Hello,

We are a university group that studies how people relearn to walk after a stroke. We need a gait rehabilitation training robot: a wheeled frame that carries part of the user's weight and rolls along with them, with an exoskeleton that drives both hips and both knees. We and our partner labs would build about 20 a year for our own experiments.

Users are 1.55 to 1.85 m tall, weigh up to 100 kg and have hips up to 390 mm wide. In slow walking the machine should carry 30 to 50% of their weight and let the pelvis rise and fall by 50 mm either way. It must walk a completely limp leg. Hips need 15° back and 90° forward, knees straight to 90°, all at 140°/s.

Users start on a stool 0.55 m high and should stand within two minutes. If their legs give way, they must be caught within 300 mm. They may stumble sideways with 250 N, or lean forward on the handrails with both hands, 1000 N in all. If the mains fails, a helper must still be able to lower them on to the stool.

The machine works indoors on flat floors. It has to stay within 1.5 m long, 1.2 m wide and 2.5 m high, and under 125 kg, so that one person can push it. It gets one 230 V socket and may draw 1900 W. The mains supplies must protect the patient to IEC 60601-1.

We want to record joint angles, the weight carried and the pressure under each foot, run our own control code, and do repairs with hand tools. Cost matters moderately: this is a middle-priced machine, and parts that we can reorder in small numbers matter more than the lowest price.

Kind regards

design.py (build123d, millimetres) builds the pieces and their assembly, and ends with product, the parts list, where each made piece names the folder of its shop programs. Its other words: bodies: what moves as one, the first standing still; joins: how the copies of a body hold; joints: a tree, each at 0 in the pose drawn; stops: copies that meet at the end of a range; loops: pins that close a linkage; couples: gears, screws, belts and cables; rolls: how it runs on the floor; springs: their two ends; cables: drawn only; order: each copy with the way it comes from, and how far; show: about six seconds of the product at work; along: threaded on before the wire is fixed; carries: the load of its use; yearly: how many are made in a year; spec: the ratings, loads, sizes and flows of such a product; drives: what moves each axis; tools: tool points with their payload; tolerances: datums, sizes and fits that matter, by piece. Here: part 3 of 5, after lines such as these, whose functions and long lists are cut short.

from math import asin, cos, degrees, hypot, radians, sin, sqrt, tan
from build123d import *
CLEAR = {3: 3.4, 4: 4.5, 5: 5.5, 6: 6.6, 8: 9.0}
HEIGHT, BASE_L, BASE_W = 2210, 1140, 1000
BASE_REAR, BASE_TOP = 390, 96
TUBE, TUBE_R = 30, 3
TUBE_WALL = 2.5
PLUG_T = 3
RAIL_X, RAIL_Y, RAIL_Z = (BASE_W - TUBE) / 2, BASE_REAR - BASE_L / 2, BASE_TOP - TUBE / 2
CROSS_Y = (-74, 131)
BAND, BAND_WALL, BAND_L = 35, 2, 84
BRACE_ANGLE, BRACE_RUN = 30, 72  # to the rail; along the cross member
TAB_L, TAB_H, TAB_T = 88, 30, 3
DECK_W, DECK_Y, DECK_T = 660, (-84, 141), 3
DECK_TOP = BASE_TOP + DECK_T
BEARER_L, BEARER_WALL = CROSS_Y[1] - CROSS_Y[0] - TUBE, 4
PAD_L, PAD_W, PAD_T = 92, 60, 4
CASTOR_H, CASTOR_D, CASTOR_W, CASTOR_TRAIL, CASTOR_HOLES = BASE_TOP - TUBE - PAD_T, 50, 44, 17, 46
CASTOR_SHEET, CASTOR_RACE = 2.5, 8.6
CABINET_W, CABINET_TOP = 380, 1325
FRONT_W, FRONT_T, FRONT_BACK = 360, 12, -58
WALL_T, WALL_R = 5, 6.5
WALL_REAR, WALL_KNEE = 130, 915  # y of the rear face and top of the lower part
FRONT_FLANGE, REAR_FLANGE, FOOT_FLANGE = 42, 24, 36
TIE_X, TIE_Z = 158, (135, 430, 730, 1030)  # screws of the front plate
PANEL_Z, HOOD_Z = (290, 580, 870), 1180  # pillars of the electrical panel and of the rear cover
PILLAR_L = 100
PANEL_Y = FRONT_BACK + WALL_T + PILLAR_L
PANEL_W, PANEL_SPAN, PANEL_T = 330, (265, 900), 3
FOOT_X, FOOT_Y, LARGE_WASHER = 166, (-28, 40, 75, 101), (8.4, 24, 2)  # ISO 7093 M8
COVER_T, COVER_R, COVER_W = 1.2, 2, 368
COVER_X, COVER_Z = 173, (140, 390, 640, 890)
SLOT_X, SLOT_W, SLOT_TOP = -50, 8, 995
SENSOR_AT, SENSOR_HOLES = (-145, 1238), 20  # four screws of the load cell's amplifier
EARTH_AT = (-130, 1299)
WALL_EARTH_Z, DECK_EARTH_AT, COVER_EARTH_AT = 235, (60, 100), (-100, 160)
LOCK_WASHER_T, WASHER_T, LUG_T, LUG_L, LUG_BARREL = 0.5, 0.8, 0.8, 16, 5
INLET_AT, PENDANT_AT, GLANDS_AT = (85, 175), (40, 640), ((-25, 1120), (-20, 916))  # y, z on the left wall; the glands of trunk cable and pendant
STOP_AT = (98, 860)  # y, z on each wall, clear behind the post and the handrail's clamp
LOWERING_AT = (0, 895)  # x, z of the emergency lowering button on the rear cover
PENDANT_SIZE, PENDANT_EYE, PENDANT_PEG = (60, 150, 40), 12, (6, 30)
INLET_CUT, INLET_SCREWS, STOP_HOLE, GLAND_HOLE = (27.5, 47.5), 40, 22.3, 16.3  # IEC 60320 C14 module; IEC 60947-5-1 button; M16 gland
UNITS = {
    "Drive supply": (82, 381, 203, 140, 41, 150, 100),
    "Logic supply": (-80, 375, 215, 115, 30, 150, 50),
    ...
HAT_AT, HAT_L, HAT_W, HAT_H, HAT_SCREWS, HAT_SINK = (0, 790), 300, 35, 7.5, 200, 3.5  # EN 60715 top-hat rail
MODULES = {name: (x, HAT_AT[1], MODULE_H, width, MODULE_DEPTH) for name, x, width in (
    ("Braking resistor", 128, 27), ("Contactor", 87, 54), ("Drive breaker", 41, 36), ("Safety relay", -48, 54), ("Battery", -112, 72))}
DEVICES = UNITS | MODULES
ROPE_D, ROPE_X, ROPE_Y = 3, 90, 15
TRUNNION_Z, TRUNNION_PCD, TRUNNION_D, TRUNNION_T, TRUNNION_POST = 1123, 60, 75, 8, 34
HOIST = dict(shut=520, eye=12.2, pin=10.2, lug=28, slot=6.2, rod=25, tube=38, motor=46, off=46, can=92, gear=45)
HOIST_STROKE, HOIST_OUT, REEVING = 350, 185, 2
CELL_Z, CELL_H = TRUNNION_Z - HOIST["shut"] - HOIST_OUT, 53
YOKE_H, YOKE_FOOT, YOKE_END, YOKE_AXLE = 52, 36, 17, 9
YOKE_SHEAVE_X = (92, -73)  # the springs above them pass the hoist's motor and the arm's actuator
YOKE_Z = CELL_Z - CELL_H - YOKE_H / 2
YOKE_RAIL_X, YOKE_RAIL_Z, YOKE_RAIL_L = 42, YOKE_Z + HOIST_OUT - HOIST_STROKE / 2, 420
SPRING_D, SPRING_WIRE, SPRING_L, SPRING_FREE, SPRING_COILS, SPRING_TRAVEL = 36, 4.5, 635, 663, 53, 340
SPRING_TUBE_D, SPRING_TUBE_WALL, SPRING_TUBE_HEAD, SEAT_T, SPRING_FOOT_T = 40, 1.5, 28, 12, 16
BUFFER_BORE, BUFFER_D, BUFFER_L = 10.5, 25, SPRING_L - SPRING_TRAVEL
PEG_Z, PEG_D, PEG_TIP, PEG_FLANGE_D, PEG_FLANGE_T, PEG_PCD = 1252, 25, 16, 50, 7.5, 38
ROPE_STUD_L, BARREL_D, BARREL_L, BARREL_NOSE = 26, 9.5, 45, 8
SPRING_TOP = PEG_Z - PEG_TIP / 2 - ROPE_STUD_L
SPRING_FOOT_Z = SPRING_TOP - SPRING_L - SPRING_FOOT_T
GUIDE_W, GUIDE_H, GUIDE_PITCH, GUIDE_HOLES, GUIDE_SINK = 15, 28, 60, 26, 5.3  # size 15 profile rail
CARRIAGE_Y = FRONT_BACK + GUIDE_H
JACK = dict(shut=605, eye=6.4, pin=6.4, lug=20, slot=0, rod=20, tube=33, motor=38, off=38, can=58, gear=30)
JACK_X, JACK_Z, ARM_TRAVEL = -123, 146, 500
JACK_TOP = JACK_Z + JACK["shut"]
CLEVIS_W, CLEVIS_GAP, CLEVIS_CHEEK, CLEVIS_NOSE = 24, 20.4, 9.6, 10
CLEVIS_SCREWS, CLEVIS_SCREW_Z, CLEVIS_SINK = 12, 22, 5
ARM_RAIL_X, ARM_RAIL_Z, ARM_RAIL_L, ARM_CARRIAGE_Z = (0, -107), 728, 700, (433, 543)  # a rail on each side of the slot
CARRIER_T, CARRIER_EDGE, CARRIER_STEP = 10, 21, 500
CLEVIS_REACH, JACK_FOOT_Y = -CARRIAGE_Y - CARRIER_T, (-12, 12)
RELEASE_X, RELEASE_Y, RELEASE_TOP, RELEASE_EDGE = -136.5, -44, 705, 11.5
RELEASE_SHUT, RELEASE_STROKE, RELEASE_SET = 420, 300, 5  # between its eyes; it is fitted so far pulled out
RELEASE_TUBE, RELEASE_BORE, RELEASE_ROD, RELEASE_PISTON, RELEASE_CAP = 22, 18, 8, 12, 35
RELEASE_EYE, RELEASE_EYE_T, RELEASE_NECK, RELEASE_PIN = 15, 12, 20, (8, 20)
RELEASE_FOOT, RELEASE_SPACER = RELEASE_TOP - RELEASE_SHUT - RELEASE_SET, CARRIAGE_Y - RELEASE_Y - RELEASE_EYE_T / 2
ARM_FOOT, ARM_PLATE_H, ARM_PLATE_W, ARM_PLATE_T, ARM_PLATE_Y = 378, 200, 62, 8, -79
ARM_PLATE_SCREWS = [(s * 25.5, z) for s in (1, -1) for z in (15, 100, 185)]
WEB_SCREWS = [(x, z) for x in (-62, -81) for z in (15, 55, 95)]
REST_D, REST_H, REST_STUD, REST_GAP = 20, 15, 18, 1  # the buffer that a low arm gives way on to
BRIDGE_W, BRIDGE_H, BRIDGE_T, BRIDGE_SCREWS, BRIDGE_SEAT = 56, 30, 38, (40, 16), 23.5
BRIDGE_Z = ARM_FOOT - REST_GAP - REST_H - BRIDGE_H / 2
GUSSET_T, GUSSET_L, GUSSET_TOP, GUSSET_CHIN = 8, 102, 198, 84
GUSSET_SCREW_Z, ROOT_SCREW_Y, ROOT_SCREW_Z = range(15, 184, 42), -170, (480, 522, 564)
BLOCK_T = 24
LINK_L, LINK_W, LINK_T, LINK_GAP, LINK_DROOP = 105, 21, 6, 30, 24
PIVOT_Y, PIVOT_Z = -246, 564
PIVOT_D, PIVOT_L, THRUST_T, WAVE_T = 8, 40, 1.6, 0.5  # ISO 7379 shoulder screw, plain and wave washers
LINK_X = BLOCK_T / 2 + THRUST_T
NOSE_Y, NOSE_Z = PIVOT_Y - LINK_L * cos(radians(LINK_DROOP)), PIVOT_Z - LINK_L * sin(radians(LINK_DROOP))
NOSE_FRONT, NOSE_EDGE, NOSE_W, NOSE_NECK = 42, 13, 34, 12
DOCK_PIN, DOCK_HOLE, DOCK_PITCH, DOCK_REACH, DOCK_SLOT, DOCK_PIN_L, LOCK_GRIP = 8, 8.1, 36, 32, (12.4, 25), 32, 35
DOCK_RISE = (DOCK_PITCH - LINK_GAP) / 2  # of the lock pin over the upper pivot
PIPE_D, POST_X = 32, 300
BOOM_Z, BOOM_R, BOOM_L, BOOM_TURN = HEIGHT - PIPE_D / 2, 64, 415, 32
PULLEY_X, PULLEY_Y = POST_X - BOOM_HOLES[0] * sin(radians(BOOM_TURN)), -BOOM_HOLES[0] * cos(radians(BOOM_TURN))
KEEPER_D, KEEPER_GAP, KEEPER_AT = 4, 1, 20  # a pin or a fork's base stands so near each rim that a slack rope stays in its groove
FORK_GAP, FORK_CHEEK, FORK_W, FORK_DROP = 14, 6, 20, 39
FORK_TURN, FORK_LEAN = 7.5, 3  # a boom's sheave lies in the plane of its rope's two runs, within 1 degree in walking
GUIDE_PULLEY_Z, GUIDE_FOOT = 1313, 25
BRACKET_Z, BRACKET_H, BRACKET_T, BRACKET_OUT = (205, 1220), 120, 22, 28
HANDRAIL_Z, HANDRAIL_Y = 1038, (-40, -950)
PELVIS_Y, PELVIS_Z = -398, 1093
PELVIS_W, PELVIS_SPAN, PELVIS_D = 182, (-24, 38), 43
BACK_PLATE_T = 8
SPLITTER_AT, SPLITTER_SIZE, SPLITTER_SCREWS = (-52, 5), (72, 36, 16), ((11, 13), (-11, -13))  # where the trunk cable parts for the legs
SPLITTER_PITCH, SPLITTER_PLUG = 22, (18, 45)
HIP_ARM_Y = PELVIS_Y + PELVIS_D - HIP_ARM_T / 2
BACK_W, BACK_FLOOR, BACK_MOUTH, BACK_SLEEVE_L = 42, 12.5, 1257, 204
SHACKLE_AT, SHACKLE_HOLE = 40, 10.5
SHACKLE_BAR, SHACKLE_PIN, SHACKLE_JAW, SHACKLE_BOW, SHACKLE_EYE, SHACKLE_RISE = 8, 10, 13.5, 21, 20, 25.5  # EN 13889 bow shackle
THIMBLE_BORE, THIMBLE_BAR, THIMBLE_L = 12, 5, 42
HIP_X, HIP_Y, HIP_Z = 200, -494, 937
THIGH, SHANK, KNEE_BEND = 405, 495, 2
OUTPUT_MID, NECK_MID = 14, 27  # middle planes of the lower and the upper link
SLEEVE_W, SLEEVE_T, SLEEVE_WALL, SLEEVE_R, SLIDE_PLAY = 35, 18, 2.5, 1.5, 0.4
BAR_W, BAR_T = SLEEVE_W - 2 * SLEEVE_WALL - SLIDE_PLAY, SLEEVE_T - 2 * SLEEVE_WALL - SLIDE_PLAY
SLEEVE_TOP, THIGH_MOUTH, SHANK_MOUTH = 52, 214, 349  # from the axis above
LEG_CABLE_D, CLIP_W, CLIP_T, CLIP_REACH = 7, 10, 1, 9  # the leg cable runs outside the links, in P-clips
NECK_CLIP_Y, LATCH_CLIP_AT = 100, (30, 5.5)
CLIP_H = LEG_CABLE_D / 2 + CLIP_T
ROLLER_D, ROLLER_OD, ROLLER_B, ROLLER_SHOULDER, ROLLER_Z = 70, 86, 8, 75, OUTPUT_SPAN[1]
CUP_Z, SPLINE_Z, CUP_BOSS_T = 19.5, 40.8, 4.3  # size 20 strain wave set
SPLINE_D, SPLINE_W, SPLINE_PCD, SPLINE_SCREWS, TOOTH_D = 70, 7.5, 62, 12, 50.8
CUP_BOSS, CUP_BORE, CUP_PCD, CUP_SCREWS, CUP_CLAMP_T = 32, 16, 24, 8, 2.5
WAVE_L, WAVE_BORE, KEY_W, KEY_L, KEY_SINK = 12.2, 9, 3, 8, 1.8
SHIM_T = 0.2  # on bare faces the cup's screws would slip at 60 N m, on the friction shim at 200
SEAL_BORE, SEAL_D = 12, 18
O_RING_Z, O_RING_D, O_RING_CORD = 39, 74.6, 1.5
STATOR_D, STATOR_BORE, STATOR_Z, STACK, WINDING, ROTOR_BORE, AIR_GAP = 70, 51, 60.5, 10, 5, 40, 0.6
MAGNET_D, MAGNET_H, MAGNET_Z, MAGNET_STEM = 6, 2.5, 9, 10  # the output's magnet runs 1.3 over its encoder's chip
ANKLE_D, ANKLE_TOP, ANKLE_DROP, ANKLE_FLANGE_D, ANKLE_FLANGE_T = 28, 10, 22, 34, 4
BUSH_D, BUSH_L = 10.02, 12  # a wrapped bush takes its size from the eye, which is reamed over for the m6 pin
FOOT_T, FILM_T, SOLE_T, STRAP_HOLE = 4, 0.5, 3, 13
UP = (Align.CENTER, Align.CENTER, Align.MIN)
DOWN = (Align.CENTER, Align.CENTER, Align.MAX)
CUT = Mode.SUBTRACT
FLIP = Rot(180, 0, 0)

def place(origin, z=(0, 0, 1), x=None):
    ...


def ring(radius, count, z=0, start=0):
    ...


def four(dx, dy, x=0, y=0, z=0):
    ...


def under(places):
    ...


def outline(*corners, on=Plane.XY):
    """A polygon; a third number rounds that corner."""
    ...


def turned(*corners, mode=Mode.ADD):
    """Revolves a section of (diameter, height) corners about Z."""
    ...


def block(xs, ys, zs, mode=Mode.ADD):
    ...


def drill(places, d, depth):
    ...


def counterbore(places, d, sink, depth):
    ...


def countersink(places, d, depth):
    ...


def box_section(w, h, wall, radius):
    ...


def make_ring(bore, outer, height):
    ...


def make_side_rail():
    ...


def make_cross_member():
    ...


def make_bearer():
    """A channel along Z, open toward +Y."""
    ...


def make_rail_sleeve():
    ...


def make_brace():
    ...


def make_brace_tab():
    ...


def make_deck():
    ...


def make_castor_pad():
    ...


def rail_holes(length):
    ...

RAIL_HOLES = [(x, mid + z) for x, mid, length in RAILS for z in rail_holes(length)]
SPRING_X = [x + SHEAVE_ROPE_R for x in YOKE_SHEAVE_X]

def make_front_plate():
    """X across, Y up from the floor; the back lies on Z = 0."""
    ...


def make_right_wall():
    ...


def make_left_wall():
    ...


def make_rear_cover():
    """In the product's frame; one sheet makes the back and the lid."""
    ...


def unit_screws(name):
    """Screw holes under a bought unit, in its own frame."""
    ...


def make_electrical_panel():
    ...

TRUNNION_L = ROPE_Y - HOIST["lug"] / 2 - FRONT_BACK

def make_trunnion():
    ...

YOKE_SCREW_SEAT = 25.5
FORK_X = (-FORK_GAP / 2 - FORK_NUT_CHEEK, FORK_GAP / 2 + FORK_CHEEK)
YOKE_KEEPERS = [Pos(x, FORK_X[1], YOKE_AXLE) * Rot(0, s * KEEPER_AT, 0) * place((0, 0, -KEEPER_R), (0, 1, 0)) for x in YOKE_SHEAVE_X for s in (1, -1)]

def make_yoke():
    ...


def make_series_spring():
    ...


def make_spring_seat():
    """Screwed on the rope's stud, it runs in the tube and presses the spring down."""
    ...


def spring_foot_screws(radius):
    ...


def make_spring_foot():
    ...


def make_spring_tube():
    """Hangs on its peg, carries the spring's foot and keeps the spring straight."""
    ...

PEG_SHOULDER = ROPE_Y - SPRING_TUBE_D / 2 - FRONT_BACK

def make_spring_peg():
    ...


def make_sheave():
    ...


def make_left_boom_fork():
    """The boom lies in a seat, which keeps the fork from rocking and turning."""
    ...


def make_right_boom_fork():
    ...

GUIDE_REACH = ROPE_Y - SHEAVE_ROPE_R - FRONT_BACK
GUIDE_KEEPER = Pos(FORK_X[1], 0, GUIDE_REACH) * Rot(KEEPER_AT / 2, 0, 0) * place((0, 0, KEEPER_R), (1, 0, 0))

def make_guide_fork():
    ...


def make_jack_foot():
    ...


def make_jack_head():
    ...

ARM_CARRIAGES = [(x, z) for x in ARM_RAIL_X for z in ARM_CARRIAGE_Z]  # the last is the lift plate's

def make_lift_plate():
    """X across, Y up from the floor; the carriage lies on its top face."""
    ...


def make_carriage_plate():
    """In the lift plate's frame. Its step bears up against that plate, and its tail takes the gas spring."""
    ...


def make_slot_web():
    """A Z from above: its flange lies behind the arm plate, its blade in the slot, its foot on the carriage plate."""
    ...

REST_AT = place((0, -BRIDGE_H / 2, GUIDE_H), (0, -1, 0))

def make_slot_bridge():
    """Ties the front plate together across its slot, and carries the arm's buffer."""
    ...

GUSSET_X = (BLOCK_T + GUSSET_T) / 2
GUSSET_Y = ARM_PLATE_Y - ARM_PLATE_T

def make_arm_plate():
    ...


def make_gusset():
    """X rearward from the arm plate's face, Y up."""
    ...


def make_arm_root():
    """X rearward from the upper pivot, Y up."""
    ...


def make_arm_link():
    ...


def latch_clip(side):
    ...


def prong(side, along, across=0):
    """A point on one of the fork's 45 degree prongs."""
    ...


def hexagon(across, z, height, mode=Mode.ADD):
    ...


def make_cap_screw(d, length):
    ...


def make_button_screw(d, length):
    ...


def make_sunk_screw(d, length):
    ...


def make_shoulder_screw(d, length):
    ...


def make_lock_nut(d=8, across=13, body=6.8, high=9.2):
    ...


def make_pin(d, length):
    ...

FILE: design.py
def make_encoder_magnet():
    with BuildPart() as magnet:
        Cylinder(MAGNET_D / 2, MAGNET_H, align=UP)
        chamfer(magnet.edges().filter_by(GeomType.CIRCLE), 0.2)
    return magnet.part


def make_standoff(d, across, length, stud):
    with BuildPart() as standoff:
        hexagon(across, 0, length)
        Cylinder(d / 2, stud, align=DOWN)
        drill([Pos(0, 0, length)], d, 2.5 * d)
    return standoff.part


def make_key():
    with BuildPart() as key:
        with BuildSketch():
            SlotOverall(KEY_L, KEY_W)
        extrude(amount=KEY_W)
    return key.part


def make_circlip():
    with BuildPart() as clip:
        add(make_ring(16.2, 20, 1))
        block((0, 12), (-2, 2), (0, 1), CUT)
    return clip.part


def make_cable_clip():
    with BuildPart() as clip:
        block((-4.5, CLIP_REACH), (-CLIP_W / 2, CLIP_W / 2), (0, 2 * CLIP_T))
        with Locations(place((CLIP_REACH, 0, CLIP_H), (0, 1, 0))):
            Cylinder(CLIP_H, CLIP_W)
            Cylinder(LEG_CABLE_D / 2, CLIP_W, mode=CUT)
        drill([Pos(0, 0, 2 * CLIP_T)], CLEAR[4], 2 * CLIP_T)
    return clip.part


def make_o_ring():
    with BuildPart() as seal:
        Torus((O_RING_D + O_RING_CORD) / 2, O_RING_CORD / 2)
    return seal.part


def make_lip_seal():
    with BuildPart() as seal:
        turned((SEAL_D, 0), (SEAL_D, 3), (13.5, 3), (SEAL_BORE, 1), (SEAL_BORE, 0.4), (13, 0.4), (14.6, 2), (16, 2), (16, 0))
    return seal.part


def make_lock_washer():
    with BuildPart() as washer:
        add(make_ring(4.3, 8, LOCK_WASHER_T))
        with Locations(*ring(4, 11)):
            Box(2, 0.5, LOCK_WASHER_T, align=UP, mode=CUT)
    return washer.part


def make_ring_lug():
    with BuildPart() as lug:
        add(make_ring(4.3, 8, LUG_T))
        block((3, LUG_L), (-2, 2), (0, LUG_T))
        with Locations(place((LUG_L, 0, LUG_BARREL / 2 + 0.2), (1, 0, 0))):
            Cylinder(LUG_BARREL / 2, 10, align=DOWN)
    return lug.part


def make_tube_plug():
    with BuildPart() as plug:
        Box(TUBE, TUBE, PLUG_T, align=UP)
        fillet(plug.edges().filter_by(Axis.Z), TUBE_R)
        extrude(box_section(TUBE - 2 * TUBE_WALL, TUBE - 2 * TUBE_WALL, 2, 1), -14)
    return plug.part


SHACKLE_SIDE = SHACKLE_JAW / 2 + SHACKLE_BAR


def make_shackle():
    """The pin along Z, the bow toward +Y."""
    radius, leg = (SHACKLE_BOW + SHACKLE_BAR) / 2, (SHACKLE_JAW + SHACKLE_BAR) / 2
    throat = SHACKLE_RISE - sqrt(radius**2 - leg**2)
    with BuildPart() as shackle:
        with BuildLine(Plane.YZ) as bow:
            ThreePointArc((throat, leg), (SHACKLE_RISE + radius, 0), (throat, -leg))
        with BuildSketch(Plane(bow.line @ 0, z_dir=bow.line % 0)):
            Circle(SHACKLE_BAR / 2)
        sweep(path=bow.line)
        with BuildSketch(Plane.XY.offset(leg), Plane.XY.offset(-leg)):
            Circle(SHACKLE_EYE / 2)
            with Locations((0, throat / 2)):
                SlotCenterToCenter(throat, SHACKLE_BAR + 1, rotation=90)
        extrude(amount=SHACKLE_BAR / 2, both=True)
        drill([Pos(0, 0, SHACKLE_SIDE)], SHACKLE_PIN, 2 * SHACKLE_SIDE)
        drill([Pos(0, 0, SHACKLE_SIDE)], SHACKLE_HOLE, SHACKLE_BAR)
    return shackle.part


def make_shackle_pin():
    with BuildPart() as pin:
        turned((0, -2 * SHACKLE_SIDE), (SHACKLE_PIN, -2 * SHACKLE_SIDE), (SHACKLE_PIN, 0), (14, 0), (14, 3), (0, 3))
        block((-5, 5), (-2, 2), (3, 13))
        drill([place((0, 2, 8), (0, 1, 0))], 3, 4)  # for the locking wire
    return pin.part


def make_thimble():
    """The rope's eye about Y, its ferrule toward +Z."""
    with BuildPart() as thimble:
        Torus((THIMBLE_BORE + THIMBLE_BAR) / 2, THIMBLE_BAR / 2, rotation=(90, 0, 0))
        extrude(outline((7.5, 5), (3, 24), (-3, 24), (-7.5, 5), (-6, 5), (0, 14), (6, 5), on=Plane.XZ), ROPE_D / 2, both=True)
        turned((0, 22), (8, 22), (8, THIMBLE_L), (0, THIMBLE_L))
    return thimble.part


LOCK_BALL_D, LOCK_BALL_OUT = 3, 0.75
LOCK_BALL = place((0, (DOCK_PIN - LOCK_BALL_D) / 2 + LOCK_BALL_OUT, -LOCK_GRIP - LOCK_BALL_OUT), (0, 1, 0))


def make_lock_pin():
    d, tip = DOCK_PIN - 0.04, -LOCK_GRIP - 8
    with BuildPart() as pin:
        turned((0, tip), (d - 2.4, tip), (d, tip + 1.2), (d, 0), (12, 0), (12, 10), (18, 10, 1.5), (18, 22, 1.5), (8, 22), (8, 26), (0, 26))
        drill([LOCK_BALL * Pos(0, 0, LOCK_BALL_D)], LOCK_BALL_D + 0.05, 1.5 * LOCK_BALL_D + LOCK_BALL_OUT)
    return pin.part


def make_lock_ball():
    with BuildPart() as ball:
        Sphere(LOCK_BALL_D / 2)
    return ball.part


def make_rope_stud():
    """A cone in its barrel wedges the rope; its nose leads it into the buffer."""
    with BuildPart() as stud:
        turned((0, -ROPE_STUD_L), (8, -ROPE_STUD_L), (8, 0), (BARREL_D, 0), (BARREL_D, BARREL_L - BARREL_NOSE), (6.4, BARREL_L), (0, BARREL_L))
    return stud.part


# ================================================================ Bought units
def make_castor_plate():
    head = -CASTOR_RACE - CASTOR_SHEET - 0.1
    with BuildPart() as plate:
        Box(PAD_W, PAD_W, CASTOR_SHEET, align=DOWN)
        fillet(plate.edges().filter_by(Axis.Z), 4)
        Cylinder(21, CASTOR_RACE - 0.1, align=DOWN)  # ball race
        turned((0, 0), (10, 0), (10, head), (14, head), (14, head - 1), (0, head - 1))  # king pin
        drill(four(CASTOR_HOLES, CASTOR_HOLES), CLEAR[5], CASTOR_SHEET)
    return plate.part


CASTOR_AXLE = place((0, CASTOR_TRAIL, CASTOR_D / 2 - CASTOR_H), (1, 0, 0))


def make_castor_fork():
    axle, inside = CASTOR_D / 2 - CASTOR_H, CASTOR_W / 2 + 0.5
    with BuildPart() as fork:
        extrude(outline((-22, -CASTOR_RACE), (-22, -18, 8), (CASTOR_TRAIL - 4, axle - 10, 8), (CASTOR_TRAIL + 10, axle - 10, 8), (CASTOR_TRAIL + 10, -CASTOR_RACE), on=Plane.YZ), inside + CASTOR_SHEET, both=True)
        block((-inside, inside), (-19.5, 60), (-CASTOR_H, -CASTOR_RACE - CASTOR_SHEET), CUT)
        block((-10, 10), (CASTOR_TRAIL + 10, CASTOR_TRAIL + 28), (-CASTOR_RACE - CASTOR_SHEET, -CASTOR_RACE))  # brake pedal
        drill([Pos()], 10.2, 10)
        with Locations(CASTOR_AXLE):
            Cylinder(4, CASTOR_W + 9)
    return fork.part


def make_castor_wheel():
    with BuildPart() as wheel:
        with Locations(CASTOR_AXLE):
            Cylinder(CASTOR_D / 2, CASTOR_W)
            fillet(wheel.edges().filter_by(GeomType.CIRCLE), 3)
            Cylinder(4.05, CASTOR_W, mode=CUT)
    return wheel.part


def guide_section(play):
    w, waist, h = GUIDE_W / 2 + play, 5.5 + play, GUIDE_W
    side = [(w, -play), (w, 0.45 * h), (waist, 0.58 * h), (waist, 0.68 * h), (w, 0.8 * h), (w, h + play)]
    return outline(*side, *[(-y, z) for y, z in side[::-1]], on=Plane.YZ)


def make_guide_rail(length):
    with BuildPart() as rail:
        extrude(guide_section(0), length / 2, both=True)
        counterbore([Pos(x, 0, GUIDE_W) for x in rail_holes(length)], 4, GUIDE_SINK, GUIDE_W)
    return rail.part


def make_guide_carriage():
    with BuildPart() as carriage:
        block((-19.7, 19.7), (-17, 17), (4.3, GUIDE_H))
        block((-30.7, 30.7), (-16.5, 16.5), (4.3, GUIDE_H - 1.2))
        extrude(guide_section(0.15), 40, both=True, mode=CUT)
        drill(four(GUIDE_HOLES, GUIDE_HOLES, z=GUIDE_H), 4, 5)
    return carriage.part


def make_actuator_case(shut, eye, pin, lug, slot, rod, tube, motor, off, can, gear):
    low, top = lug / 2 + 4, shut - rod / 2 - pin / 2 - 4
    with BuildPart() as case:
        with BuildSketch(Plane.XY.offset(low)):
            with Locations((-off / 2, 0)):
                SlotCenterToCenter(off, motor + 6)
        extrude(amount=gear)
        fillet(case.edges().filter_by(Plane.XY), 2.5)
        Box(lug, lug, low, align=UP)
        Cylinder(lug / 2, lug, rotation=(90, 0, 0))
        Cylinder(eye / 2, lug, rotation=(90, 0, 0), mode=CUT)
        turned((rod + 0.3, low + gear), (tube, low + gear), (tube, top - 14), (tube + 3, top - 14), (tube + 3, top), (rod + 0.3, top))
        with Locations((-off, 0, low + gear)):
            Cylinder(motor / 2 - 2, can, align=UP)
    return case.part


def make_actuator_rod(shut, pin, lug, slot, rod, gear, **_):
    with BuildPart() as ram:
        turned((0, lug / 2 + 4 + gear), (rod, lug / 2 + 4 + gear), (rod, shut + rod / 2 - 2), (rod - 4, shut + rod / 2), (0, shut + rod / 2))
        drill([place((0, rod, shut), (0, 1, 0))], pin, 2 * rod)
        if slot:
            block((-rod, rod), (-slot / 2, slot / 2), (shut + 2 - rod / 2, shut + rod), CUT)
    return ram.part


def release_eye(z, toward):
    block((-RELEASE_EYE / 2, RELEASE_EYE / 2), (-RELEASE_EYE_T / 2, RELEASE_EYE_T / 2), (z, z + toward * RELEASE_NECK))
    with Locations(place((0, 0, z), (0, 1, 0))):
        Cylinder(RELEASE_EYE / 2, RELEASE_EYE_T)
        Cylinder(RELEASE_PIN[0] / 2 + 0.05, RELEASE_EYE_T, mode=CUT)


def make_release_spring():
    top, end = RELEASE_SHUT - RELEASE_NECK - 8, RELEASE_CAP + RELEASE_PISTON + RELEASE_STROKE
    with BuildPart() as tube:
        turned((0, RELEASE_NECK), (RELEASE_TUBE, RELEASE_NECK, 2), (RELEASE_TUBE, top, 2), (RELEASE_ROD + 0.2, top), (RELEASE_ROD + 0.2, end), (RELEASE_BORE, end),
               (RELEASE_BORE, RELEASE_CAP), (0, RELEASE_CAP))
        release_eye(0, 1)
    return tube.part


def make_release_rod():
    piston, crown, top = RELEASE_BORE - 0.2, RELEASE_CAP + RELEASE_PISTON, RELEASE_SHUT - RELEASE_NECK
    with BuildPart() as rod:
        turned((0, RELEASE_CAP), (piston, RELEASE_CAP), (piston, crown), (RELEASE_ROD, crown), (RELEASE_ROD, top), (0, top))
        release_eye(RELEASE_SHUT, -1)
    return rod.part


def make_arm_buffer():
    with BuildPart() as buffer:
        turned((0, -REST_STUD), (6, -REST_STUD), (6, 0), (REST_D, 0), (REST_D, REST_H, 2), (0, REST_H))
    return buffer.part


def make_load_cell():
    with BuildPart() as cell:
        turned((0, -CELL_H - 20), (12, -CELL_H - 20), (12, -CELL_H), (30, -CELL_H), (30, -18), (0, -18))
        block((-10, 10), (-3, 3), (-18, 0))
        Cylinder(10, 6, rotation=(90, 0, 0))
        Cylinder(5.05, 6, rotation=(90, 0, 0), mode=CUT)
    return cell.part


def make_amplifier():
    """Sits on the wall's flange and on the front plate beside it."""
    with BuildPart() as box:
        Box(30, 30, 12, align=UP)
        block((-15, FRONT_FLANGE - CABINET_W / 2 - SENSOR_AT[0] + 0.5), (-15, 15), (0, WALL_T), CUT)
        drill(four(SENSOR_HOLES, SENSOR_HOLES, z=12)[:2], CLEAR[4], 12)
    return box.part


def terminal(name, number):
    """The top of a terminal screw in a unit's frame; the row lies at its upper end."""
    length, width, height = DEVICES[name][2:5]
    return length / 2 - 8.5, 7.75 - width / 2 + 9.5 * number, height - 10.5


def make_unit(name):
    length, width, height = DEVICES[name][2:5]
    count = min(9, int((width - 4) // 9.5))
    with BuildPart() as unit:
        Box(length, width, height, align=UP)
        block((length / 2 - 17, length), (-width, width), (height - 13, height), CUT)
        with Locations(*[terminal(name, k) for k in range(count)]):
            Cylinder(3.3, 2.5, align=DOWN)
        with Locations((-10, 0, height)):
            with GridLocations(1, 8, 1, int(width // 8) - 1):
                Box(length - 40, 4, 4, mode=CUT)  # fins
        if name in UNITS:
            drill(under(unit_screws(name)), 4, 4)
        else:  # a fixed and a sprung hook take the rail's flanges
            hook = [(HAT_W / 2 + 0.3, 0), (HAT_W / 2 - 0.6, HAT_SINK - 1), (HAT_W / 2, HAT_SINK - 1), (HAT_W / 2, HAT_SINK)]
            extrude(outline(*hook, *[(-x, z) for x, z in hook[::-1]], on=Plane.XZ), width, both=True, mode=CUT)
            for x in (-HAT_W / 2, -HAT_W / 2 - 2.2):
                block((x, x - 1), (-width, width), (HAT_SINK * (x == -HAT_W / 2), 16), CUT)
    return unit.part


def make_mounting_rail():
    side = [(13.5, 0), (13.5, HAT_H - 1), (HAT_W / 2, HAT_H - 1), (HAT_W / 2, HAT_H), (12.5, HAT_H), (12.5, 1)]
    with BuildPart() as rail:
        extrude(outline(*side, *[(-y, z) for y, z in side[::-1]], on=Plane.YZ), HAT_L / 2, both=True)
        drill([Pos(s * HAT_SCREWS / 2, 0, 1) for s in (1, -1)], CLEAR[4], 1)
    return rail.part


INLET_TABS = ((-7, -15.5), (7, -15.5), (0, -11.5))  # live, neutral, earth


def make_inlet():
    with BuildPart() as inlet:
        extrude(outline((25, 0, 4), (15.5, 25.75), (-15.5, 25.75), (-25, 0, 4), (-15.5, -25.75), (15.5, -25.75)), 3)
        with BuildSketch():
            RectangleRounded(INLET_CUT[0] - 0.5, INLET_CUT[1] - 0.5, 2)
        extrude(amount=-24)
        extrude(outline((12, -21.5), (12, -10), (7.5, -5.5), (-7.5, -5.5), (-12, -10), (-12, -21.5), on=Plane.XY.offset(3)), -17, mode=CUT)
        with Locations(*[(x, y, -32) for x, y in INLET_TABS]):
            Box(2, 4, 30, align=UP)
        block((-11, 11), (-3.5, 4), (3, 4))  # fuse drawer
        extrude(outline((-9, 3), (9, 3), (9, 7), (0, 4.5), (-9, 4.5), on=Plane.XZ.offset(-20)), 12)  # rocker
        countersink([Pos(s * INLET_SCREWS / 2, 0, 3) for s in (1, -1)], 3, 3)
    return inlet.part


def make_stop_button():
    with BuildPart() as button:
        turned((0, -47), (21, -47), (21, -13), (22, -13), (22, 0), (29.5, 0), (29.5, 11), (20, 11), (20, 20), (40, 24), (40, 36, 6), (0, 39))
    return button.part


def make_lowering_button():
    with BuildPart() as button:
        turned((0, -47), (21, -47), (21, -13), (22, -13), (22, 0), (29.5, 0), (29.5, 14), (24, 14), (24, 10), (0, 10))
    return button.part


PENDANT_TOP, PENDANT_END = -15, -15 - PENDANT_SIZE[1]


def make_pendant():
    """Hangs by its eye, with its back on Z = 0."""
    width, _, depth = PENDANT_SIZE
    with BuildPart() as pendant:
        block((-width / 2, width / 2), (PENDANT_END, PENDANT_TOP), (0, depth))
        fillet(pendant.edges().filter_by(Axis.Z), 8)
        with BuildSketch(Plane.XY.offset(depth / 2)):
            with Locations((0, PENDANT_TOP / 2)):
                SlotCenterToCenter(-PENDANT_TOP, 2 * PENDANT_EYE, rotation=90)
            Circle(PENDANT_EYE / 2, mode=CUT)
        extrude(amount=6, both=True)
        for drop, d, height in ((28, 32, 16), (68, 18, 3), (96, 18, 3), (124, 18, 3)):  # stop, reset, up, down
            with Locations((0, PENDANT_TOP - drop, depth)):
                Cylinder(d / 2, height, align=UP)
    return pendant.part


def make_gland():
    with BuildPart() as gland:
        hexagon(20, 0, 5)
        turned((0, -12), (16, -12), (16, 5), (19, 5), (19, 22, 4), (0, 22))
        Hole(5.1)
    return gland.part


def make_splitter():
    height = SPLITTER_SIZE[2]
    with BuildPart() as splitter:
        Box(*SPLITTER_SIZE, align=UP)
        fillet(splitter.edges().filter_by(Axis.Z), 4)
        with Locations(*[(k * SPLITTER_PITCH, 0, height) for k in (-1, 0, 1)]):  # three keyed sockets with their plugs
            Cylinder(SPLITTER_PLUG[0] / 2, SPLITTER_PLUG[1], align=UP)
        counterbore([Pos(x, y, height) for x, y in SPLITTER_SCREWS], 4, 3, height)
    return splitter.part


def make_nut(d, across, height):
    with BuildPart() as nut:
        hexagon(across, 0, height)
        Hole(d / 2)
    return nut.part


def roller_ring(outer):
    pitch, mid = (ROLLER_D + ROLLER_OD) / 2, ROLLER_B / 2
    with BuildPart() as part:
        if outer:
            turned((pitch + 0.5, 0), (ROLLER_OD - 1, 0), (ROLLER_OD, 0.5), (ROLLER_OD, ROLLER_B - 0.5), (ROLLER_OD - 1, ROLLER_B), (pitch + 0.5, ROLLER_B),
                   (pitch + 0.5, mid + 2), (pitch + 4.5, mid), (pitch + 0.5, mid - 2))
        else:
            turned((ROLLER_D + 1, 0), (pitch - 0.5, 0), (pitch - 0.5, mid - 2.25), (pitch + 4, mid), (pitch - 0.5, mid + 2.25), (pitch - 0.5, ROLLER_B),
                   (ROLLER_D + 1, ROLLER_B), (ROLLER_D, ROLLER_B - 0.5), (ROLLER_D, 0.5))
    return part.part


def make_circular_spline():
    with BuildPart() as spline:
        Cylinder(SPLINE_D / 2, SPLINE_W, align=UP)
        chamfer(spline.edges().filter_by(GeomType.CIRCLE), 0.7)
        Hole(TOOTH_D / 2 + 0.05)
        drill(ring(SPLINE_PCD / 2, SPLINE_SCREWS, SPLINE_W), 3.5, SPLINE_W)
    return spline.part


def make_flexspline():
    d, low = TOOTH_D - 0.4, CUP_Z - SPLINE_Z
    with BuildPart() as cup:
        turned((CUP_BORE, low), (CUP_BOSS, low), (CUP_BOSS, low + 1), (d - 4.8, low + 1), (d - 0.6, low + 3.1), (d - 0.6, -0.6), (d, 0), (d, SPLINE_W), (d - 1.8, SPLINE_W),
               (d - 1.8, low + 3.4), (d - 5.4, low + 1.6), (CUP_BOSS, low + 1.6), (CUP_BOSS, low + CUP_BOSS_T), (CUP_BORE + 0.8, low + CUP_BOSS_T), (CUP_BORE, low + CUP_BOSS_T - 0.4))
        drill(ring(CUP_PCD / 2, CUP_SCREWS, low + CUP_BOSS_T), 3.5, CUP_BOSS_T)
    return cup.part


def make_friction_shim():
    with BuildPart() as shim:
        add(make_ring(CUP_BORE + 0.2, CUP_BOSS, SHIM_T))
        drill(ring(CUP_PCD / 2, CUP_SCREWS, SHIM_T), 3.5, SHIM_T)
    return shim.part


def make_wave_generator():
    top = SPLINE_W - 0.3
    with BuildPart() as plug:
        turned((WAVE_BORE, 0), (48.3, 0), (48.3, top), (44.5, top), (44.5, top - 2), (38.8, top - 2), (38.8, top), (20.9, top), (20.9, WAVE_L), (WAVE_BORE + 0.4, WAVE_L), (WAVE_BORE, WAVE_L - 0.2))
        block((-KEY_W / 2, KEY_W / 2), (0, WAVE_BORE / 2 + 1.4), (0, WAVE_L), CUT)
    return plug.part


def make_stator():
    with BuildPart() as stack:
        add(make_ring(STATOR_BORE, STATOR_D, STACK))
        with Locations(*ring(STATOR_BORE / 2, 18)):
            Box(2.4, 1.2, STACK, align=UP, mode=CUT)
    return stack.part


def make_windings():
    with BuildPart() as coils:
        for z in (-WINDING, STACK):
            turned((STATOR_BORE + 2.6, z, 1.5), (STATOR_D - 4, z, 1.5), (STATOR_D - 4, z + WINDING, 1.5), (STATOR_BORE + 2.6, z + WINDING, 1.5))
    return coils.part


def make_magnet_ring():
    with BuildPart() as rotor:
        with Locations((0, 0, STACK / 2)):
            Cylinder(STATOR_BORE / 2 - AIR_GAP, STACK + 4)
        Hole(ROTOR_BORE / 2)
        with Locations(*ring(STATOR_BORE / 2 - AIR_GAP, 20, STACK / 2)):
            Box(5.4, 0.5, STACK + 4, mode=CUT)
    return rotor.part


# ================================================================ Where things stand
X, Y, Z = Vector(1, 0, 0), Vector(0, 1, 0), Vector(0, 0, 1)
SIDES = (1, -1)  # the robot's left, then its right


def facing(x, y, z):
    return place((x, y, z), -Y, X)


def rearward(x, y, z, along=X):
    return place((x, y, z), Y, along)


def sideways(x, y, z, side=1):
    return place((x, y, z), X * side, Y)

CASTORS = [Pos(s * RAIL_X, RAIL_Y + e * (BASE_L - PAD_W) / 2, CASTOR_H) for s in SIDES for e in (-1, 1)]
BRACE_CORNER = Vector(RAIL_X - TUBE / 2 - TAB_T, CROSS_Y[0] - TUBE / 2 - TAB_T, RAIL_Z)
BRACE_RISE = BRACE_RUN / tan(radians(BRACE_ANGLE))
WALL_FEET = [Pos(s * FOOT_X, y, DECK_TOP + WALL_T) for s in SIDES for y in FOOT_Y]
UNIT_AT = {name: rearward(size[0], PANEL_Y + PANEL_T + (HAT_H - HAT_SINK) * (name in MODULES), size[1], Z) for name, size in DEVICES.items()}
HAT = rearward(HAT_AT[0], PANEL_Y + PANEL_T, HAT_AT[1])
INLET, PEG_SEAT, *GLANDS = (sideways(CABINET_W / 2, *spot) for spot in (INLET_AT, PENDANT_AT, *GLANDS_AT))
PENDANT = PEG_SEAT * Pos(0, (PENDANT_PEG[0] - PENDANT_EYE) / 2)
STOPS = [sideways(s * CABINET_W / 2, *STOP_AT, s) for s in SIDES]
LOWERING = rearward(LOWERING_AT[0], WALL_REAR + COVER_T, LOWERING_AT[1])
EARTHS = [rearward(EARTH_AT[0], FRONT_BACK, EARTH_AT[1], -Z), Pos(*DECK_EARTH_AT, DECK_TOP), facing(COVER_EARTH_AT[0], WALL_REAR, COVER_EARTH_AT[1]),
          *[place((s * COVER_X, WALL_REAR - WALL_T, WALL_EARTH_Z), -Y, -Z) for s in SIDES]]  # the coats are masked under each
TRUNNION = rearward(0, FRONT_BACK, TRUNNION_Z)
AMPLIFIER = rearward(SENSOR_AT[0], FRONT_BACK, SENSOR_AT[1])
PEGS = [rearward(x, FRONT_BACK, PEG_Z) for x in SPRING_X]
ROPE_ENDS, SPRING_FEET = ([Pos(x, ROPE_Y, z) for x in SPRING_X] for z in (SPRING_TOP, SPRING_FOOT_Z))
CLEVISES = [rearward(JACK_X, 0, JACK_Z), rearward(JACK_X, 0, JACK_TOP, -X)]
GUIDE_FORKS = [rearward(s * ROPE_X, FRONT_BACK, GUIDE_PULLEY_Z) for s in SIDES]
BOOM_ENDS = [place((s * PULLEY_X, PULLEY_Y, BOOM_Z - PIPE_D / 2), -Z, X) for s in SIDES]
BOOM_FORKS = [end * Rot(0, 0, s * FORK_TURN) * Rot(0, -s * FORK_LEAN, 0) for end, s in zip(BOOM_ENDS, SIDES)]
SHEAVES = [fork * place((0, 0, GUIDE_REACH), X) for fork in GUIDE_FORKS] + [fork * place((0, 0, FORK_DROP), X * s) for fork, s in zip(BOOM_FORKS, SIDES)]
SHEAVES += [rearward(x, ROPE_Y, YOKE_Z + YOKE_AXLE) for x in YOKE_SHEAVE_X]
CARRIAGE_SEATS = [rearward(x, CARRIAGE_Y + CARRIER_T, z) for x, z in ARM_CARRIAGES]
RELEASE_SEATS = [facing(RELEASE_X, CARRIAGE_Y, z) for z in (RELEASE_FOOT, RELEASE_TOP)]
BRIDGE = rearward(SLOT_X, FRONT_BACK, BRIDGE_Z)
PIVOTS = [sideways(0, y, z - drop) for drop in (0, LINK_GAP) for y, z in ((PIVOT_Y, PIVOT_Z), (NOSE_Y, NOSE_Z))]
LINKS = [pivot * Pos(0, 0, z) * Rot(0, 0, 180 + LINK_DROOP) for pivot in PIVOTS[::2] for z in (LINK_X, -LINK_X - LINK_T)]
DOCK = PIVOTS[1] * Pos(-DOCK_REACH, DOCK_RISE, NOSE_W / 2)
BRACKETS = [place((s * POST_X, 0, z), Y * half, X * -s) for half in (1, -1) for s in SIDES for z in BRACKET_Z]
CLAMPS = [sideways(s * POST_X, 0, HANDRAIL_Z, s) for s in SIDES]
PELVIS = rearward(0, PELVIS_Y, PELVIS_Z, -X)
SPLITTER = PELVIS * Pos(*SPLITTER_AT, PELVIS_D + BACK_PLATE_T)
DRAWN_UP = Pos(0, 0, SLIDE_PLAY / 2)  # a bar lies on the wall that its screw draws it to
BACK = rearward(0, PELVIS_Y + BACK_FLOOR + BAR_T / 2, BACK_MOUTH, -X) * DRAWN_UP.inverse()
BACK_FORK = BACK * Pos(0, BACK_SLEEVE_L) * DRAWN_UP
SHACKLES = [BACK_FORK * Pos(*prong(-s, SHACKLE_AT)) for s in SIDES]
BOWS = [Pos((shackle * Pos(0, SHACKLE_RISE)).position) for shackle in SHACKLES]
THIMBLES = [bow * Pos(0, 0, (SHACKLE_BOW + THIMBLE_BORE) / 2 - 0.1) for bow in BOWS]
HIP_ARMS = [Pos(0, HIP_ARM_Y, PELVIS_Z) * Rot(0, turn, 0) for turn in (0, 180)]
HIPS = [place((s * HIP_X, HIP_Y, HIP_Z), X * s, Y * s) for s in SIDES]
KNEES = [hip * Pos(0, -THIGH, OUTPUT_MID - NECK_MID) * DRAWN_UP for hip in HIPS]
JOINTS, HANDS = HIPS + KNEES, (1, -1, -1, 1)
OUTPUTS = HIPS + [knee * Rot(0, 0, s * KNEE_BEND) for knee, s in zip(KNEES, SIDES)]
MOUTHS = [out * Pos(0, -drop, OUTPUT_MID) for out, drop in zip(OUTPUTS, (THIGH_MOUTH, THIGH_MOUTH, SHANK_MOUTH, SHANK_MOUTH))]
LATCHES = [mouth * Pos(0, 0, SLEEVE_T / 2) for mouth in (*MOUTHS, BACK)]
ANKLES = [Pos((out * Pos(0, -SHANK, OUTPUT_MID) * DRAWN_UP).position) * Rot(KNEE_BEND, 0, 0) for out in OUTPUTS[2:]]
FEET = [ankle * Pos(0, 0, -ANKLE_DROP - FOOT_T) for ankle in ANKLES]
NECK_CLIP = Pos(0, NECK_CLIP_Y, NECK_MID + BAR_T / 2)
CLIPS = [clip for k, s in enumerate(SIDES) for clip in (HIPS[k] * NECK_CLIP * Rot(0, 0, 90 - 90 * s), LATCHES[k] * latch_clip(-s), KNEES[k] * NECK_CLIP * Rot(0, 0, 90 + 90 * s))]


def each(piece, frames, places=(Pos(),)):
    """Copies of a piece: one at each place, in each frame."""
    places = list(places)
    return [frame * spot * piece for frame in frames for spot in places]


def at(z):
    return [Pos(0, 0, z)]


if __name__ == "__main__":
    assembly = Compound(children=[
        *each(make_side_rail(), [facing(s * RAIL_X, RAIL_Y, RAIL_Z) for s in SIDES]),  # Side rail
        *each(make_rail_sleeve(), [facing(s * RAIL_X, y, RAIL_Z) for s in SIDES for y in CROSS_Y], [Pos(0, (TUBE - BAND) / 2 + BAND_WALL)]),  # Rail sleeve
        *each(make_cross_member(), [sideways(0, y, RAIL_Z) for y in CROSS_Y]),  # Cross member
        *each(make_bearer(), [rearward(s * FOOT_X, sum(CROSS_Y) / 2, BASE_TOP) for s in SIDES]),  # Bearer
        *each(make_brace_tab(), [facing(BRACE_CORNER.X - TAB_L / 2, BRACE_CORNER.Y + TAB_T, RAIL_Z), sideways(BRACE_CORNER.X + TAB_T, BRACE_CORNER.Y - BRACE_RISE + 20, RAIL_Z, -1)]),  # Brace tab
        place(BRACE_CORNER - X * BRACE_RUN, (BRACE_RUN, -BRACE_RISE, 0), (BRACE_RISE, BRACE_RUN, 0)) * Pos(TUBE / 2, 0) * make_brace(),  # Brace-1
        Pos(0, 0, BASE_TOP) * make_deck(),  # Deck-1
        *each(make_castor_pad(), [c * Rot(0, 0, turn) for c, turn in zip(CASTORS, (0, 180, 0, 180))]),  # Castor pad
        *each(make_tube_plug(), [place((s * RAIL_X, RAIL_Y + e * (BASE_L / 2 - PLUG_T), RAIL_Z), Y * e, X) for s in SIDES for e in (-1, 1)]),  # Tube plug
        *each(make_castor_plate(), CASTORS),  # Castor plate
        *each(make_castor_fork(), CASTORS),  # Castor fork
        *each(make_castor_wheel(), CASTORS),  # Castor wheel
        *each(make_button_screw(5, 12), CASTORS, four(CASTOR_HOLES, CASTOR_HOLES, z=PAD_T)),  # Castor screw
        *each(make_nut(5, 8, 4.7), CASTORS, under(four(CASTOR_HOLES, CASTOR_HOLES, z=-CASTOR_SHEET))),  # Castor nut

        sideways(CABINET_W / 2, 0, 0) * make_left_wall(),  # Left wall-1
        sideways(-CABINET_W / 2, 0, 0) * make_right_wall(),  # Right wall-1
        *each(make_ring(*LARGE_WASHER), WALL_FEET),  # Foot washer
        *each(make_cap_screw(8, 25), WALL_FEET, at(LARGE_WASHER[2])),  # Foot screw
        *each(make_lock_nut(8), WALL_FEET, under(at(-WALL_T - DECK_T - BEARER_WALL))),  # Foot nut
        facing(0, FRONT_BACK, 0) * make_front_plate(),  # Front plate-1
        *each(make_cap_screw(5, 10), [rearward(s * TIE_X, FRONT_BACK + WALL_T, z) for s in SIDES for z in TIE_Z]),  # Front screw
        *each(make_standoff(5, 10, PILLAR_L, 10), [rearward(s * TIE_X, FRONT_BACK + WALL_T, z) for z in (*PANEL_Z, HOOD_Z) for s in SIDES]),  # Pillar
        facing(0, PANEL_Y + PANEL_T, 0) * make_electrical_panel(),  # Electrical panel-1
        *each(make_button_screw(5, 10), [rearward(s * TIE_X, PANEL_Y + PANEL_T, z) for z in PANEL_Z for s in SIDES]),  # Panel screw
        Pos() * make_rear_cover(),  # Rear cover-1
        *each(make_button_screw(4, 6), [rearward(s * COVER_X, WALL_REAR + COVER_T, z) for z in COVER_Z for s in SIDES]),  # Cover screw
        *each(make_button_screw(5, 8), [rearward(s * TIE_X, PANEL_Y + COVER_T, HOOD_Z) for s in SIDES]),  # Hood screw
        UNIT_AT["Drive supply"] * make_unit("Drive supply"),  # Drive supply-1
        UNIT_AT["Logic supply"] * make_unit("Logic supply"),  # Logic supply-1
        UNIT_AT["Computer"] * make_unit("Computer"),  # Computer-1
        UNIT_AT["Brake chopper"] * make_unit("Brake chopper"),  # Brake chopper-1
        UNIT_AT["Lift driver"] * make_unit("Lift driver"),  # Lift driver-1
        UNIT_AT["Slack relay"] * make_unit("Slack relay"),  # Slack relay-1
        UNIT_AT["Trunk terminals"] * make_unit("Trunk terminals"),  # Trunk terminals-1
        HAT * make_mounting_rail(),  # Mounting rail-1
        *each(make_button_screw(4, 8), [HAT], [Pos(s * HAT_SCREWS / 2, 0, 1) for s in SIDES]),  # Mounting rail screw
        *each(make_nut(4, 7, 3.2), [HAT], under(Pos(s * HAT_SCREWS / 2, 0, -PANEL_T) for s in SIDES)),  # Mounting rail nut
        UNIT_AT["Drive breaker"] * make_unit("Drive breaker"),  # Drive breaker-1
        UNIT_AT["Contactor"] * make_unit("Contactor"),  # Contactor-1
        UNIT_AT["Safety relay"] * make_unit("Safety relay"),  # Safety relay-1
        UNIT_AT["Braking resistor"] * make_unit("Braking resistor"),  # Braking resistor-1
        UNIT_AT["Battery"] * make_unit("Battery"),  # Battery-1
        *each(make_button_screw(4, 6), [UNIT_AT[name] * p for name in UNITS for p in unit_screws(name)], under(at(-PANEL_T))),  # Unit screw
        INLET * make_inlet(),  # Mains inlet-1
        *each(make_sunk_screw(3, 8), [INLET], [Pos(s * INLET_SCREWS / 2, 0, 3) for s in SIDES]),  # Inlet screw
        *each(make_stop_button(), STOPS),  # Stop button
        *each(make_nut(22, 26, 6), STOPS, under(at(-WALL_T))),  # Stop button nut
        LOWERING * make_lowering_button(),  # Lowering button-1
        LOWERING * Pos(0, 0, -COVER_T) * FLIP * make_nut(22, 26, 6),  # Lowering button nut-1
        PEG_SEAT * Pos(0, 0, PENDANT_PEG[1]) * make_shoulder_screw(*PENDANT_PEG),  # Pendant peg-1
        PENDANT * make_pendant(),  # Pendant-1
        *each(make_gland(), GLANDS),  # Cable gland
        *each(make_nut(16, 20, 5), GLANDS, under(at(-WALL_T))),  # Gland nut
        AMPLIFIER * make_amplifier(),  # Load amplifier-1
        *each(make_cap_screw(4, 20), [AMPLIFIER], four(SENSOR_HOLES, SENSOR_HOLES, z=12)[:2]),  # Amplifier screw
        *each(make_lock_washer(), EARTHS),  # Earth lock washer
        *each(make_ring_lug(), EARTHS, at(LOCK_WASHER_T)),  # Earth lug
        *each(make_ring(4.3, 9, WASHER_T), EARTHS, at(LOCK_WASHER_T + LUG_T)),  # Earth washer
        *each(make_cap_screw(4, 8), EARTHS[:3], at(LOCK_WASHER_T + LUG_T + WASHER_T)),  # Earth screw
        *each(make_cap_screw(4, 6), EARTHS[3:], at(LOCK_WASHER_T + LUG_T + WASHER_T)),  # Wall earth screw
        EARTHS[2] * Pos(0, 0, -COVER_T) * FLIP * make_nut(4, 7, 3.2),  # Earth nut-1

        TRUNNION * make_trunnion(),  # Trunnion-1
        *each(make_cap_screw(6, 20), [TRUNNION], ring(TRUNNION_PCD / 2, 6, TRUNNION_T, 30)),  # Trunnion screw
        Pos(0, ROPE_Y, TRUNNION_Z) * Rot(0, 180, 0) * make_actuator_case(**HOIST),  # Hoist actuator-1
        Pos(0, ROPE_Y, TRUNNION_Z - HOIST_OUT) * Rot(0, 180, 0) * make_actuator_rod(**HOIST),  # Hoist rod-1
        TRUNNION * Pos(0, 0, TRUNNION_L + HOIST["lug"]) * make_cap_screw(12, 50),  # Hoist bolt-1
        Pos(0, ROPE_Y, CELL_Z) * make_load_cell(),  # Load cell-1
        rearward(0, ROPE_Y + HOIST["rod"] / 2, CELL_Z) * make_shoulder_screw(10, 25),  # Cell pin-1
        facing(0, ROPE_Y - HOIST["rod"] / 2, CELL_Z) * make_lock_nut(8),  # Cell nut-1
        Pos(0, ROPE_Y, YOKE_Z) * make_yoke(),  # Yoke-1
        *each(make_pin(KEEPER_D, 30), [Pos(0, ROPE_Y, YOKE_Z)], under(YOKE_KEEPERS)),  # Yoke keeper
        rearward(YOKE_RAIL_X, FRONT_BACK, YOKE_RAIL_Z, Z) * make_guide_rail(YOKE_RAIL_L),  # Yoke rail-1
        rearward(YOKE_RAIL_X, FRONT_BACK, YOKE_Z, Z) * make_guide_carriage(),  # Yoke carriage-1
        *each(make_cap_screw(4, 30), [rearward(YOKE_RAIL_X, CARRIAGE_Y + YOKE_SCREW_SEAT, YOKE_Z)], four(GUIDE_HOLES, GUIDE_HOLES)),  # Yoke screw
        *each(make_spring_peg(), PEGS),  # Spring peg
        *each(make_cap_screw(5, 14), PEGS, ring(PEG_PCD / 2, 6, PEG_FLANGE_T)),  # Peg screw
        *each(make_spring_tube(), SPRING_FEET),  # Spring tube
        *each(make_ring(*LARGE_WASHER), PEGS, at(PEG_SHOULDER + SPRING_TUBE_D)),  # Tube washer
        *each(make_button_screw(8, 16), PEGS, at(PEG_SHOULDER + SPRING_TUBE_D + LARGE_WASHER[2])),  # Tube screw
        *each(make_spring_foot(), SPRING_FEET),  # Spring foot
        *each(make_button_screw(5, 10), SPRING_FEET, spring_foot_screws(SPRING_TUBE_D / 2)),  # Spring foot screw
        *each(make_ring(BUFFER_BORE, BUFFER_D, BUFFER_L), ROPE_ENDS, at(-SPRING_L)),  # Buffer
        *each(make_rope_stud(), ROPE_ENDS, [FLIP]),  # Rope stud
        *each(make_series_spring(), ROPE_ENDS, at(-SPRING_L)),  # Series spring
        *each(make_spring_seat(), ROPE_ENDS),  # Spring seat
        *each(make_lock_nut(8), ROPE_ENDS, at(SEAT_T)),  # Spring nut
        *each(make_guide_fork(), GUIDE_FORKS),  # Guide fork
        *each(make_pin(KEEPER_D, 20), GUIDE_FORKS, under([GUIDE_KEEPER])),  # Guide keeper
        *each(make_pin(8, 16), GUIDE_FORKS, at(-7)),  # Guide dowel
        *each(make_sunk_screw(6, 25), GUIDE_FORKS, [Pos(-GUIDE_FOOT, 0, -FRONT_T) * FLIP]),  # Guide screw
        BOOM_FORKS[0] * make_left_boom_fork(),  # Left boom fork-1
        BOOM_FORKS[1] * make_right_boom_fork(),  # Right boom fork-1
        *each(make_sunk_screw(8, 40), BOOM_ENDS, under(at(-PIPE_D))),  # Boom screw
        *each(make_sheave(), SHEAVES),  # Sheave
        *each(make_shoulder_screw(8, 20), SHEAVES, at(FORK_X[1])),  # Sheave axle

        *each(make_guide_rail(ARM_RAIL_L), [rearward(x, FRONT_BACK, ARM_RAIL_Z, Z) for x in ARM_RAIL_X]),  # Arm rail
        *each(make_guide_carriage(), [rearward(x, FRONT_BACK, z, Z) for x, z in ARM_CARRIAGES]),  # Arm carriage
        *each(make_cap_screw(4, 16), [rearward(x, FRONT_BACK + GUIDE_W - GUIDE_SINK, z) for x, z in RAIL_HOLES]),  # Rail screw
        facing(0, CARRIAGE_Y + CARRIER_T, 0) * make_carriage_plate(),  # Carriage plate-1
        facing(0, CARRIAGE_Y + CARRIER_T, 0) * make_lift_plate(),  # Lift plate-1
        *each(make_cap_screw(4, 14), CARRIAGE_SEATS[:2], four(GUIDE_HOLES, GUIDE_HOLES)),  # Carriage screw
        *each(make_sunk_screw(4, 14), CARRIAGE_SEATS[2:], four(GUIDE_HOLES, GUIDE_HOLES)),  # Sunk carriage screw
        Pos(RELEASE_X, RELEASE_Y, RELEASE_FOOT) * make_release_spring(),  # Release spring-1
        Pos(RELEASE_X, RELEASE_Y, RELEASE_FOOT + RELEASE_SET) * make_release_rod(),  # Release rod-1
        *each(make_ring(8.2, 14, RELEASE_SPACER), RELEASE_SEATS),  # Release spacer
        *each(make_shoulder_screw(*RELEASE_PIN), RELEASE_SEATS, at(RELEASE_PIN[1])),  # Release pin
        BRIDGE * make_slot_bridge(),  # Slot bridge-1
        *each(make_cap_screw(5, 30), [BRIDGE], four(*BRIDGE_SCREWS, z=BRIDGE_SEAT)),  # Bridge screw
        BRIDGE * REST_AT * make_arm_buffer(),  # Arm buffer-1
        CLEVISES[0] * make_jack_foot(),  # Jack foot-1
        CLEVISES[1] * make_jack_head(),  # Jack head-1
        *each(make_cap_screw(5, 16), under(Pos(JACK_X, y, BASE_TOP) for y in JACK_FOOT_Y)),  # Jack foot screw
        *each(make_cap_screw(5, 45), CLEVISES[1:], [Pos(s * CLEVIS_SCREWS / 2, CLEVIS_SCREW_Z, CLEVIS_GAP / 2 + CLEVIS_CHEEK - CLEVIS_SINK) for s in SIDES]),  # Jack head screw
        *each(make_shoulder_screw(6, 30), CLEVISES, at(CLEVIS_GAP / 2 + CLEVIS_CHEEK)),  # Jack pin
        Pos(JACK_X, 0, JACK_Z) * make_actuator_case(**JACK),  # Arm actuator-1
        Pos(JACK_X, 0, JACK_Z) * make_actuator_rod(**JACK),  # Arm rod-1
        Pos(0, 0, ARM_FOOT) * make_slot_web(),  # Slot web-1
        *each(make_cap_screw(6, 20), [rearward(x, CARRIAGE_Y + CARRIER_T, ARM_FOOT + z) for x, z in WEB_SCREWS]),  # Web screw
        facing(0, ARM_PLATE_Y, ARM_FOOT) * make_arm_plate(),  # Arm plate-1
        *each(make_cap_screw(5, 14), [facing(x, GUSSET_Y, ARM_FOOT + z) for x, z in ARM_PLATE_SCREWS]),  # Arm plate screw
        *each(make_gusset(), [sideways(s * GUSSET_X, GUSSET_Y, ARM_FOOT) for s in SIDES]),  # Gusset
        *each(make_sunk_screw(4, 20), [rearward(s * GUSSET_X, ARM_PLATE_Y, ARM_FOOT + z) for s in SIDES for z in GUSSET_SCREW_Z]),  # Gusset screw
        PIVOTS[0] * make_arm_root(),  # Arm root-1
        *each(make_button_screw(6, 18), [sideways(s * (BLOCK_T / 2 + GUSSET_T), ROOT_SCREW_Y, z, s) for s in SIDES for z in ROOT_SCREW_Z]),  # Root screw
        *each(make_arm_link(), LINKS),  # Arm link
        *each(make_ring(PIVOT_D + 0.05, BUSH_D, LINK_T), LINKS, [Pos(), Pos(LINK_L, 0)]),  # Link bush
